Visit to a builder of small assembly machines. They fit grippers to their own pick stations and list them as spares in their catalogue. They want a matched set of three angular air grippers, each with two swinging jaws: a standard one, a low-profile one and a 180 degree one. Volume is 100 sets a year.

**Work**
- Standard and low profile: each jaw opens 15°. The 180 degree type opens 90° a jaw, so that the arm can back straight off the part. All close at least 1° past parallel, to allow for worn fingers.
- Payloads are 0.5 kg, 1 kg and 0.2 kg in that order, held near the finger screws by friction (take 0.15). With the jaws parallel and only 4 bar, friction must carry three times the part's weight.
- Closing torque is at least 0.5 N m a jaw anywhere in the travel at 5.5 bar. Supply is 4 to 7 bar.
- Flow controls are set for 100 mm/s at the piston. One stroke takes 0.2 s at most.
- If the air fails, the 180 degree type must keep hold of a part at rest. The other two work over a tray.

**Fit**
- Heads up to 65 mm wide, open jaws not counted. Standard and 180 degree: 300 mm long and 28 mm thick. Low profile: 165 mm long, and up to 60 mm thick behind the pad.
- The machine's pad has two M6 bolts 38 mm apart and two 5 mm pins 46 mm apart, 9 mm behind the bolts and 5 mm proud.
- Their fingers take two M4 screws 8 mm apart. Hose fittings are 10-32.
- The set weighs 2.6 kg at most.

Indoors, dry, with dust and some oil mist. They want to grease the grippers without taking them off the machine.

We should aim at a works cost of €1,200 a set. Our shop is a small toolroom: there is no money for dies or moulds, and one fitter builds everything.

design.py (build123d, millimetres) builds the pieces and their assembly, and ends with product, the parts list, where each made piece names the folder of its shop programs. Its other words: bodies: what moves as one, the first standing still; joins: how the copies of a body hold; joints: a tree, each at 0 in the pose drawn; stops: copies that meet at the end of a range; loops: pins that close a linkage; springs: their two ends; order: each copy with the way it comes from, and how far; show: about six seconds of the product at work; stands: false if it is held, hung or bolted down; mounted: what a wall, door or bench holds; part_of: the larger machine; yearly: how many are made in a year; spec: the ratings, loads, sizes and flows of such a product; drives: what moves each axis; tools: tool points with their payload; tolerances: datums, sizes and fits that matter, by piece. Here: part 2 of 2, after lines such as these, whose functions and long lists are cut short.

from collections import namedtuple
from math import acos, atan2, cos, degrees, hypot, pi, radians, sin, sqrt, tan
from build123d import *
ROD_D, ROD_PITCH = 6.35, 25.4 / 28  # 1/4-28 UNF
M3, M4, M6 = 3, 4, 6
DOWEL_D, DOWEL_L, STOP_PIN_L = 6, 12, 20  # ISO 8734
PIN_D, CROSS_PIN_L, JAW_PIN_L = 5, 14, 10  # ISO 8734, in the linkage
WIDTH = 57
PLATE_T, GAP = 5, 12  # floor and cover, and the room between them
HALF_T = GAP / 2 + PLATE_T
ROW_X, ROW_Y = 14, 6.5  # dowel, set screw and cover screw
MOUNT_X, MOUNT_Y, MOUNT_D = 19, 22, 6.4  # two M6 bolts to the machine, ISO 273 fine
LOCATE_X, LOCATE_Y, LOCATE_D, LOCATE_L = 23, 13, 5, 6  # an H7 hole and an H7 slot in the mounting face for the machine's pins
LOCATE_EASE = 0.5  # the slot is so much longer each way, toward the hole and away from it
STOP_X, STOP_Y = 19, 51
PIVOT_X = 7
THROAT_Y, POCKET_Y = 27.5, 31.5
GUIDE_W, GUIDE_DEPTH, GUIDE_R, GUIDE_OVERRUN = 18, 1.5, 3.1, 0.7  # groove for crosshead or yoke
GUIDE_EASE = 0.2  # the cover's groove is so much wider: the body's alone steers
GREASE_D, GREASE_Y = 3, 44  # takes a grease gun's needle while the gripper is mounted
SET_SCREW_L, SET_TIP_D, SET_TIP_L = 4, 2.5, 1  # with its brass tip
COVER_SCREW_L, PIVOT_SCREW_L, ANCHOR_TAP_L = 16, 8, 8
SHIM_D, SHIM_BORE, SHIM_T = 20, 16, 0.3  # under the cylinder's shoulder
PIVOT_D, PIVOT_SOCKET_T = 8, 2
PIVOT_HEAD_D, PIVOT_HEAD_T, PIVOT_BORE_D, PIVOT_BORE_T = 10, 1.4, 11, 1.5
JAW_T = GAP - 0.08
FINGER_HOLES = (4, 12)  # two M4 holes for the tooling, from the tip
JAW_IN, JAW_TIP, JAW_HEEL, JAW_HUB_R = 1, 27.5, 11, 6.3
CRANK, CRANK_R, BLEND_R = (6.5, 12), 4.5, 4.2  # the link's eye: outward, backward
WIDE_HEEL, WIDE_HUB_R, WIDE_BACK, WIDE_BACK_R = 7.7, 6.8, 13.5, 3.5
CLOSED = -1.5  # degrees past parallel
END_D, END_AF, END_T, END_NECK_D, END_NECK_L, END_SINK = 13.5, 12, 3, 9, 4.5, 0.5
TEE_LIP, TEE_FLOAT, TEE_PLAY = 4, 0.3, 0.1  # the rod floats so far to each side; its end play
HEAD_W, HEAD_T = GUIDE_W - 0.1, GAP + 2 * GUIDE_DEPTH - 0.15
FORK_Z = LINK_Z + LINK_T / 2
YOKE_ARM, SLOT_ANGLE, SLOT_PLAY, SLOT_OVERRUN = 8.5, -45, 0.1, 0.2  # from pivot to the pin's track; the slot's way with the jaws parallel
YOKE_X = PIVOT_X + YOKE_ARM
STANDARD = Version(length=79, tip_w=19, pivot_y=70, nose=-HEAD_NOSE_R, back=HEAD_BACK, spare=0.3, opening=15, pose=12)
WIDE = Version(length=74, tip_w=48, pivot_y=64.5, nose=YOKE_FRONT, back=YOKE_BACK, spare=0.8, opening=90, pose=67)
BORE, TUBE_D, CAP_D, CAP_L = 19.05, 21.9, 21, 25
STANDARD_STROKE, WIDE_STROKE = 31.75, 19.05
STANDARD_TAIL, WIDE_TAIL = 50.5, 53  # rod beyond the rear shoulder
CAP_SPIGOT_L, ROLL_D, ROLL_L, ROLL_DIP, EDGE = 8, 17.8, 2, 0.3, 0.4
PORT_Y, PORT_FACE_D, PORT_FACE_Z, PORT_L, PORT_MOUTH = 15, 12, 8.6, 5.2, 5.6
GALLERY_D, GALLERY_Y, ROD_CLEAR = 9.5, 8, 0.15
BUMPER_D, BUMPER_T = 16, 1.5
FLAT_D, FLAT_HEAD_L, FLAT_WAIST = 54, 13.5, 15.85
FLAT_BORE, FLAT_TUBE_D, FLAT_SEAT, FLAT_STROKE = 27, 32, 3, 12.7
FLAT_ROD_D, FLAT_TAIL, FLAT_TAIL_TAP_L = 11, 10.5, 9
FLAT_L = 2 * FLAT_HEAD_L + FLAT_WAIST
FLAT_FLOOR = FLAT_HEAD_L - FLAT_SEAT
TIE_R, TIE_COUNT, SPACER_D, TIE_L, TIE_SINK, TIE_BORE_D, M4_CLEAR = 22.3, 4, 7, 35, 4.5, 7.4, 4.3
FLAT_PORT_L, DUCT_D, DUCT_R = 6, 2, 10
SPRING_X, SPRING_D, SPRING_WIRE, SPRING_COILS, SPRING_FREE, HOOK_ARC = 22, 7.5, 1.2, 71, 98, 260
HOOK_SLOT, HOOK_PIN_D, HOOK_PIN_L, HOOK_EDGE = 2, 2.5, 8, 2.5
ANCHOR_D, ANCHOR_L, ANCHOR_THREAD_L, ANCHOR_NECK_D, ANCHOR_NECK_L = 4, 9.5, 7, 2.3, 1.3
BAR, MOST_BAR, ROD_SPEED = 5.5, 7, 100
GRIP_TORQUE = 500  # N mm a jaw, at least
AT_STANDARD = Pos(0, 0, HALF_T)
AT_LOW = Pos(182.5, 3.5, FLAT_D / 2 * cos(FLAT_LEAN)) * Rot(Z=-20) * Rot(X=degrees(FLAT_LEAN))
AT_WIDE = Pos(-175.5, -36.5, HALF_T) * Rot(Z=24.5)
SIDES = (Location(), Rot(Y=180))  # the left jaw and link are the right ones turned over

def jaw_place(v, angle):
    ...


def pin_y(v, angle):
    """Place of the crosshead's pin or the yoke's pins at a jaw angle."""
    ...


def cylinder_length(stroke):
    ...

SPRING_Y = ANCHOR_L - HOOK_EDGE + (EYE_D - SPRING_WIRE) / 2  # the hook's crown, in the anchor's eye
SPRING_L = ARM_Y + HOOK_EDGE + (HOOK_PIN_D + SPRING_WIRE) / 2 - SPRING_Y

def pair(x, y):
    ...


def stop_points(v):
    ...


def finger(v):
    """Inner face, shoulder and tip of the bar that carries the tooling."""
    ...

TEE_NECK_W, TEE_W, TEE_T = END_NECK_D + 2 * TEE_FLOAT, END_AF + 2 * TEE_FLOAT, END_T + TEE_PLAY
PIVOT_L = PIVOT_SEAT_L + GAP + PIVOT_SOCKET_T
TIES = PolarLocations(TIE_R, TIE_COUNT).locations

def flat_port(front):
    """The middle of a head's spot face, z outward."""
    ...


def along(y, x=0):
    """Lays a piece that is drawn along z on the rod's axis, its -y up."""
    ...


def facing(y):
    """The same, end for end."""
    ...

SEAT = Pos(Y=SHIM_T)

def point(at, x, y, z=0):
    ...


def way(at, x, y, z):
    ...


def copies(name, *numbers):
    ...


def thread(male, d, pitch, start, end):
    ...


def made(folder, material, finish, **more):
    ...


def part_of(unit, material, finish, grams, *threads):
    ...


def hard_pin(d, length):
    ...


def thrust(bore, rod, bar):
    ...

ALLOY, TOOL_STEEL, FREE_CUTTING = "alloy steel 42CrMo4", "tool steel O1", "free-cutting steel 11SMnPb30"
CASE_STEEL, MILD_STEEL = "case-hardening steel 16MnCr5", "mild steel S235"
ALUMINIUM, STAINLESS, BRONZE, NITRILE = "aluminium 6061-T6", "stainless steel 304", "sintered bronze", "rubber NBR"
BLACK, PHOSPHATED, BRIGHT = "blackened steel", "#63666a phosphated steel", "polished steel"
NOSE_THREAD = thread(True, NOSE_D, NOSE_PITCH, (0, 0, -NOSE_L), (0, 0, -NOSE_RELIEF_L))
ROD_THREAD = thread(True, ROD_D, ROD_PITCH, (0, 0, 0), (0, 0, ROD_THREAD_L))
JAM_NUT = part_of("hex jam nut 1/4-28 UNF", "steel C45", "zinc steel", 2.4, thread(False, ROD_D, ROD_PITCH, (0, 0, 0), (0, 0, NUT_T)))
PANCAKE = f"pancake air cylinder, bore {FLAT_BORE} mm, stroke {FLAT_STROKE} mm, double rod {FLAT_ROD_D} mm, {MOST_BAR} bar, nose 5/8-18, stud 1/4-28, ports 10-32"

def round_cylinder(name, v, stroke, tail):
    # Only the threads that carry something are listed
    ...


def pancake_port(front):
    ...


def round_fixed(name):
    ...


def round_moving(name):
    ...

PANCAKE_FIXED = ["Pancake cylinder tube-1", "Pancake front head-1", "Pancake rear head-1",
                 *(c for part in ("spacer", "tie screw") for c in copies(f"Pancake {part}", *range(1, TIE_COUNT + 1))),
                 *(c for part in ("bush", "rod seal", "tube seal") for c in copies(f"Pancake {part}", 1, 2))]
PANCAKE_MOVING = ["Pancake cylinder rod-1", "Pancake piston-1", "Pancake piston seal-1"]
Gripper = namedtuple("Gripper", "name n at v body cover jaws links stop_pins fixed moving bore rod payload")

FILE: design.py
SET = [
    Gripper("standard", 1, AT_STANDARD, STANDARD, "Body-1", "Cover-1", copies("Jaw", 1, 2), copies("Toggle link", 1, 2), copies("Stop pin", 1, 2),
            round_fixed("Long cylinder"), round_moving("Long cylinder"), BORE, ROD_D, 0.5),
    Gripper("low", 2, AT_LOW, STANDARD, "Body-2", "Cover-2", copies("Jaw", 3, 4), copies("Toggle link", 3, 4), copies("Stop pin", 3, 4),
            PANCAKE_FIXED, PANCAKE_MOVING, FLAT_BORE, FLAT_ROD_D, 1),
    Gripper("wide", 3, AT_WIDE, WIDE, "Wide body-1", "Wide cover-1", copies("Wide jaw", 1, 2), [], [],
            round_fixed("Short cylinder"), round_moving("Short cylinder"), BORE, ROD_D, 0.2),
]


def both(g, name):
    return copies(name, 2 * g.n - 1, 2 * g.n)


def jaw_pins(g):
    return copies("Yoke pin", 1, 2) if g.v is WIDE else both(g, "Link pin")


def rod_at(v, angle):
    return round(pin_y(v, v.pose) - pin_y(v, angle), 3)


def plate_bands(v, prefix):
    """The pivots and stop pins of floor and cover line up; floor, pin seats and sockets set the jaws' end play, and the grooves that of the slide."""
    def pivots(z):
        return [{"at": [x, y, z], "size": "H7", "position": 0.02, "ra": 0.8} for x, y in pair(PIVOT_X, v.pivot_y)]

    def faces(band, *points):
        return [{"at": list(p), "place": band} for p in points]

    wall, floor, groove_y = [WIDTH / 2 - 2, -MOUNT_Y], [STOP_X - 4, -GREASE_Y, -GAP / 2], -POCKET_Y
    seats = [[x, y + PIVOT_HEAD_D / 2, PIVOT_BORE_T - HALF_T] for x, y in pair(PIVOT_X, v.pivot_y)]
    sockets = [[x, y + PIVOT_D / 2 - 1, PIVOT_SOCKET_T] for x, y in pair(PIVOT_X, v.pivot_y)]
    return {
        f"{prefix}body".capitalize(): {"general": "ISO 2768-mK", "datums": [[*wall, GAP / 2], [-ROW_X, -ROW_Y, 2]], "features": [
            *pivots(-GAP / 2 - 2),
            *({"at": [x, y, -GAP / 2 - 2], "position": 0.02} for x, y in stop_points(v)),
            *({"at": [x, -LOCATE_Y, 2 - HALF_T], "size": "H7", "position": 0.1} for x in (LOCATE_X, -LOCATE_X - LOCATE_EASE)),  # the hole, and the slot's outer end
            {"at": [0, -ROW_Y / 2, 0], "position": 0.2},
            *faces(0.02, floor, *seats, *([x, y, -(GAP + GUIDE_DEPTH) / 2] for x, y in pair(GUIDE_W / 2, POCKET_Y))),
            *faces(0.03, [0, groove_y, -GAP / 2 - GUIDE_DEPTH])]},
        f"{prefix}cover".capitalize(): {"general": "ISO 2768-mK", "datums": [[*wall, 0], [-ROW_X, -ROW_Y, 2]], "features": [
            *pivots(PIVOT_SOCKET_T / 2),
            *({"at": [x, y, 2], "size": "H7", "position": 0.02} for x, y in stop_points(v)),
            *faces(0.02, *sockets),
            *faces(0.03, [0, groove_y, GUIDE_DEPTH], *([x, y, GUIDE_DEPTH / 2] for x, y in pair((GUIDE_W + GUIDE_EASE) / 2, POCKET_Y)))]},
    }


def thickness_band(x, y, low, high, band, *more):
    """Two faces that are ground or finished to a thickness."""
    return {"general": "ISO 2768-mK", "datums": [[x, y, low]], "features": [{"at": [x, y, high], "place": band}, *more]}


def slide_bands(v):
    """Crosshead or yoke: its guide faces, and the T-slot's flanks."""
    y = v.back - TEE_LIP - TEE_T
    sides = [{"at": [x, y - 2, HEAD_T / 2 - 1], "place": 0.01} for x in (HEAD_W / 2, -HEAD_W / 2)]
    tee = [{"at": [(TEE_W + TEE_NECK_W) / 4, flank, 0], "place": 0.03} for flank in (y, y + TEE_T)]
    return thickness_band(0, y - 2, -HEAD_T / 2, HEAD_T / 2, 0.01, *sides, *tee)


def air_ways(g):
    """From each port to the room on its side of the piston."""
    if g.at is AT_LOW:
        ends = [(along(0), flat_port(True)), (facing(FLAT_L), flat_port(False))]
        room, bore = Pos(FLAT_BORE / 2 - 2, 0, FLAT_FLOOR + EDGE), DUCT_D - 2 * ROD_CLEAR
    else:
        port = Location((0, -PORT_FACE_Z, PORT_Y), (90, 0, 0))
        ends = [(along(0), port), (facing(cylinder_length(WIDE_STROKE if g.v is WIDE else STANDARD_STROKE)), port)]
        room, bore = Pos((BORE + BUMPER_D) / 4, 0, CAP_L + CAP_SPIGOT_L + BUMPER_T), (GALLERY_D - ROD_D) / 2
    return [{"of": "air", "bar": MOST_BAR, "in": point(g.at * SEAT * end * port, 0, 0, -1), "out": point(g.at * SEAT * end * room, 0, 0), "bore": round(bore, 1)} for end, port in ends]


def steps_of(g):
    """The cylinder goes in first and the slide drops over its rod end; each jaw is pushed in along the floor and pinned there.

    Pins, eyes, slots, grooves and the well are packed with lithium EP2 grease with MoS2 as they go together.
    """
    up, down, front, rear = way(g.at, 0, 0, 1), way(g.at, 0, 0, -1), way(g.at, 0, -1, 0), way(g.at, 0, 1, 0)
    slide = [{"put": ["Yoke-1"], "from": up, "travel": 25}] if g.v is WIDE else [
        {"group": f"{g.name} crosshead", "steps": [
            {"put": [f"Crosshead-{g.n}"]},
            *({"put": [link], "from": front, "travel": 15} for link in g.links),
            {"put": [f"Crosshead pin-{g.n}"], "from": up, "travel": 20}]},
        {"put": [f"@{g.name} crosshead"], "from": up, "travel": 25}]
    jaws = [step for jaw, pivot, pin in zip(g.jaws, both(g, "Pivot pin"), jaw_pins(g)) for step in (
        {"put": [jaw], "from": front, "travel": 40},
        {"put": [pivot], "from": down, "travel": 30},
        {"put": [pin], "from": up, "travel": 20})]
    return [
        {"put": [f"Dowel-{g.n}", *g.stop_pins], "from": up, "travel": 25},
        {"group": f"{g.name} cylinder", "steps": [
            {"put": g.fixed + g.moving},
            {"put": [f"Cylinder shim-{g.n}"], "from": front, "travel": 45},
            {"put": [f"Crosshead nut-{g.n}"], "from": front, "travel": 20},
            {"put": [f"Rod end-{g.n}"], "from": front, "travel": 15}]},
        {"put": [f"@{g.name} cylinder"], "from": rear, "travel": 45},
        {"put": [f"Set screw-{g.n}"], "from": up, "travel": 10},
        *slide,
        *jaws,
        {"put": [g.cover], "from": up, "travel": 90},
        {"put": [f"Cover screw-{g.n}", *both(g, "Pivot screw")], "from": up, "travel": 115},
    ]


bodies = {"frame": [g.body for g in SET]}
joints, joins, loops, stops = [], [], [], []
for g in SET:
    v, rod = g.v, f"{g.name} rod"
    slide, slide_pins = ("Yoke-1", jaw_pins(g)) if v is WIDE else (f"Crosshead-{g.n}", [f"Crosshead pin-{g.n}"])
    bodies[rod] = [*g.moving, f"Crosshead nut-{g.n}", f"Rod end-{g.n}", slide, *slide_pins]
    joints.append({"name": rod, "type": "slide", "on": "frame", "moves": rod, "at": point(g.at, 0, pin_y(v, v.pose)), "axis": way(g.at, 0, -1, 0),
                   "range": [rod_at(v, v.opening), rod_at(v, CLOSED)]})
    stops += [{"joint": rod, "at": rod_at(v, v.opening), "between": [g.jaws[0], g.body] if v is WIDE else g.jaws},
              {"joint": rod, "at": rod_at(v, CLOSED), "between": [g.jaws[0], g.stop_pins[0]] if g.stop_pins else g.jaws}]
    joins += [[pin, g.body, "press"] for pin in (*both(g, "Pivot pin"), f"Dowel-{g.n}", *g.stop_pins)]
    joins += [[pin, slide, "press"] for pin in slide_pins]
    for k, (hand, side) in enumerate(zip(("right", "left"), SIDES)):
        jaw_body, link_body, at = f"{g.name} {hand} jaw", f"{g.name} {hand} link", g.at * side
        on_jaw, upright = at * jaw_place(v, v.pose), way(at, 0, 0, 1)
        bodies[jaw_body] = [g.jaws[k]]
        joints.append({"name": jaw_body, "type": "hinge", "on": "frame", "moves": jaw_body, "at": point(on_jaw, 0, 0), "axis": upright,
                       "range": [CLOSED - v.pose, v.opening - v.pose]})
        if v is WIDE:
            loops.append({"between": [jaw_body, rod], "type": "slot", "at": point(at, YOKE_X, pin_y(v, v.pose)), "axis": upright,
                          "along": way(on_jaw * Rot(Z=SLOT_ANGLE), 1, 0, 0)})
        else:
            bodies[jaw_body].append(jaw_pins(g)[k])
            bodies[link_body] = [g.links[k]]
            joins.append([jaw_pins(g)[k], g.jaws[k], "press"])
            joints.append({"name": link_body, "type": "hinge", "on": rod, "moves": link_body, "at": point(at, 0, pin_y(v, v.pose), FORK_Z), "axis": upright})
            loops.append({"between": [link_body, jaw_body], "at": point(on_jaw, *CRANK, FORK_Z), "axis": upright})
for name in ("Long cylinder", "Short cylinder"):
    for n, end in ((1, "front"), (2, "rear")):
        joins += [[f"{name} tube-1", f"{name} {end} cap-1", "crimp"], [f"{name} bush-{n}", f"{name} {end} cap-1", "press"],
                  [f"{name} bumper-{n}", f"{name} piston-1", "glue"]]  # bonded or stretched on, as the cylinder's maker has it
joins.append(["Hook pin-1", "Spring arm-1", "press"])
bodies["wide rod"] += ["Tail sleeve-1", "Spring arm-1", "Hook pin-1", *copies("Jam nut", 1, 2)]
OPENED = {f"{g.name} rod": rod_at(g.v, g.v.opening) for g in SET}
SHUT = {f"{g.name} rod": rod_at(g.v, CLOSED) for g in SET}

product = {
    "name": "Pneumatic angular gripper set: standard, low profile and 180 degree",
    "yearly": 100,
    "part_of": "assembly machine",
    "stands": False,
    "mounted": [g.body for g in SET],  # each by two M6 bolts of the machine; the three are separate and share one frame here
    "pieces": {
        "Body": made("body", ALLOY, BLACK),
        "Wide body": made("wide_body", ALLOY, BLACK, threads=[thread(False, M3, 0.5, (SPRING_X, 0, 0), (SPRING_X, -ANCHOR_TAP_L, 0))]),
        "Cover": made("cover", ALLOY, PHOSPHATED),
        "Wide cover": made("wide_cover", ALLOY, PHOSPHATED),
        "Jaw": made("jaw", TOOL_STEEL, BRIGHT),
        "Wide jaw": made("wide_jaw", TOOL_STEEL, BRIGHT),
        "Pivot pin": made("pivot_pin", CASE_STEEL, BRIGHT),
        "Crosshead": made("crosshead", CASE_STEEL, BRIGHT),
        "Toggle link": made("toggle_link", TOOL_STEEL, BRIGHT),
        "Yoke": made("yoke", CASE_STEEL, BRIGHT),
        "Rod end": made("rod_end", ALLOY, BLACK),
        "Spring arm": made("spring_arm", MILD_STEEL, BLACK),
        "Spring anchor": made("spring_anchor", FREE_CUTTING, BLACK, threads=[thread(True, M3, 0.5, (0, 0, -ANCHOR_THREAD_L), (0, 0, -ANCHOR_NECK_L))]),
        "Spring": made("spring", "spring steel", "zinc steel"),
        "Tail sleeve": made("tail_sleeve", FREE_CUTTING, BLACK),
        "Dowel": hard_pin(DOWEL_D, DOWEL_L),
        "Stop pin": hard_pin(DOWEL_D, STOP_PIN_L),
        "Crosshead pin": hard_pin(PIN_D, CROSS_PIN_L),
        "Link pin": hard_pin(PIN_D, JAW_PIN_L),
        "Yoke pin": hard_pin(PIN_D, JAW_PIN_L),
        "Hook pin": {"bought": f"ISO2338 {HOOK_PIN_D}x{HOOK_PIN_L}", "finish": BRIGHT},
        "Cylinder shim": {"bought": f"shim ring {SHIM_BORE}x{SHIM_D}x{SHIM_T}, from a set of 0.1 to 1.5", "material": STAINLESS, "finish": "steel", "grams": 0.3},
        # These screws, the nuts, the spring anchor and the cylinders' noses are fitted with medium thread lock.
        "Cover screw": {"bought": f"ISO7380 M6x{COVER_SCREW_L}", "finish": BLACK},
        "Pivot screw": {"bought": f"ISO7380 M4x{PIVOT_SCREW_L}", "finish": BLACK},
        "Set screw": part_of(f"brass-tipped set screw M4x{SET_SCREW_L}", ALLOY, BLACK, 0.2, thread(True, M4, 0.7, (0, 0, 0), (0, 0, SET_TIP_L - SET_SCREW_L))),
        "Crosshead nut": JAM_NUT,
        "Jam nut": JAM_NUT,
        **round_cylinder("Long cylinder", STANDARD, STANDARD_STROKE, STANDARD_TAIL),
        **round_cylinder("Short cylinder", WIDE, WIDE_STROKE, WIDE_TAIL),
        "Pancake front head": part_of(PANCAKE, ALUMINIUM, "aluminium", 75, NOSE_THREAD, pancake_port(True),
                                      *(thread(False, M4, 0.7, tie.position, (tie * Pos(Z=FLAT_HEAD_L)).position) for tie in TIES)),
        "Pancake rear head": part_of(PANCAKE, ALUMINIUM, "aluminium", 70, pancake_port(False)),
        "Pancake cylinder tube": part_of(PANCAKE, STAINLESS, "polished stainless steel", 39),
        "Pancake spacer": part_of(PANCAKE, ALUMINIUM, "aluminium", 1),
        "Pancake tie screw": part_of(PANCAKE, "stainless steel 303", "stainless steel", 4.3, thread(True, M4, 0.7, (0, 0, 0), (0, 0, -TIE_L))),
        "Pancake bush": part_of(PANCAKE, BRONZE, "bronze", 2),
        "Pancake rod seal": part_of(PANCAKE, NITRILE, "black rubber", 0.1),
        "Pancake tube seal": part_of(PANCAKE, NITRILE, "black rubber", 0.2),
        "Pancake cylinder rod": part_of(PANCAKE, "stainless steel 303", "stainless steel", 52, ROD_THREAD),
        "Pancake piston": part_of(PANCAKE, "acetal (POM)", "white plastic", 5),
        "Pancake piston seal": part_of(PANCAKE, NITRILE, "black rubber", 0.5),
    },
    "bodies": bodies,
    "joins": joins,
    "joints": joints,
    "loops": loops,
    "stops": stops,
    "springs": [{"copy": "Spring-1", "from": ["frame", point(AT_WIDE, SPRING_X, SPRING_Y)], "to": ["wide rod", point(AT_WIDE, SPRING_X, SPRING_Y + SPRING_L)]}],
    # Supply: filtered air at 5.5 bar (4 to 7) from the machine's four-way valves, one a gripper; the machine has the stop button.
    # Each cylinder's rear port closes the jaws and its front port opens them. Nothing is electric, and hoses come with the machine.
    "drives": [{"joint": f"{g.name} rod", "by": [g.fixed[0], g.moving[0]], "rated": thrust(g.bore, g.rod, BAR),
                "peak": thrust(g.bore, g.rod, MOST_BAR), "speed": ROD_SPEED} for g in SET],
    "tools": [{"on": g.jaws[0], "at": point(g.at * jaw_place(g.v, g.v.pose), finger(g.v)[0], sum(FINGER_HOLES) / 2 - finger(g.v)[2]), "payload_kg": g.payload} for g in SET],
    "order": [
        {"put": [g.body for g in SET]},
        *(step for g in SET for step in steps_of(g)),
        {"put": ["Spring anchor-1"], "from": way(AT_WIDE, 0, 1, 0), "travel": 15},
        {"group": "arm", "steps": [{"put": ["Spring arm-1"]}, {"put": ["Hook pin-1"], "from": way(AT_WIDE, 0, 0, 1), "travel": 12}]},
        *({"put": [copy], "from": way(AT_WIDE, 0, 1, 0), "travel": 45} for copy in ("Tail sleeve-1", "Jam nut-1", "@arm", "Jam nut-2")),
        # One hook goes through the anchor's eye; the other is drawn past the hook pin and slipped over it through the open end of the fork.
        {"put": ["Spring-1"], "from": way(AT_WIDE, 1, 0, 0), "travel": 25},
    ],
    "show": [
        {"move": OPENED, "seconds": 0.6},
        {"move": SHUT, "seconds": 1.4},
        {"move": OPENED, "seconds": 1.4},
        {"move": SHUT, "seconds": 1.2},
        {"move": dict.fromkeys(SHUT, 0), "seconds": 1.2},
    ],
    "tolerances": {
        **plate_bands(STANDARD, ""),
        **plate_bands(WIDE, "wide "),
        "Jaw": thickness_band(0, -JAW_HUB_R, -JAW_T / 2, JAW_T / 2, 0.005),
        "Wide jaw": thickness_band(0, -WIDE_HEEL, -JAW_T / 2, JAW_T / 2, 0.005),
        "Pivot pin": {"general": "ISO 2768-mK", "datums": [[(PIVOT_D + PIVOT_HEAD_D) / 4, 0, 0]], "features": [{"at": [PIVOT_D / 2 - 1, 0, PIVOT_L], "place": 0.01}]},
        "Crosshead": slide_bands(STANDARD),
        "Yoke": slide_bands(WIDE),
        "Rod end": thickness_band(0, (END_D + END_NECK_D) / 4, 0, END_T, 0.02),
    },
    "spec": {
        "grams": 2300,
        "work": [{"drive": f"{g.name} rod", "by": "fluid", "out": f"{g.name} right jaw", "travel": g.v.opening - CLOSED,
                  "newtons": GRIP_TORQUE, "rated": thrust(g.bore, g.rod, BAR)} for g in SET],
        "flows": [flow for g in SET for flow in air_ways(g)],
        "loads": [{"in": g.fixed[0], "bar": MOST_BAR} for g in SET],
        "mates": [*([cap, "10-32"] for g in SET for cap in g.fixed[1:3]), *([g.body, f"holes {2 * MOUNT_X}"] for g in SET)],
    },
}
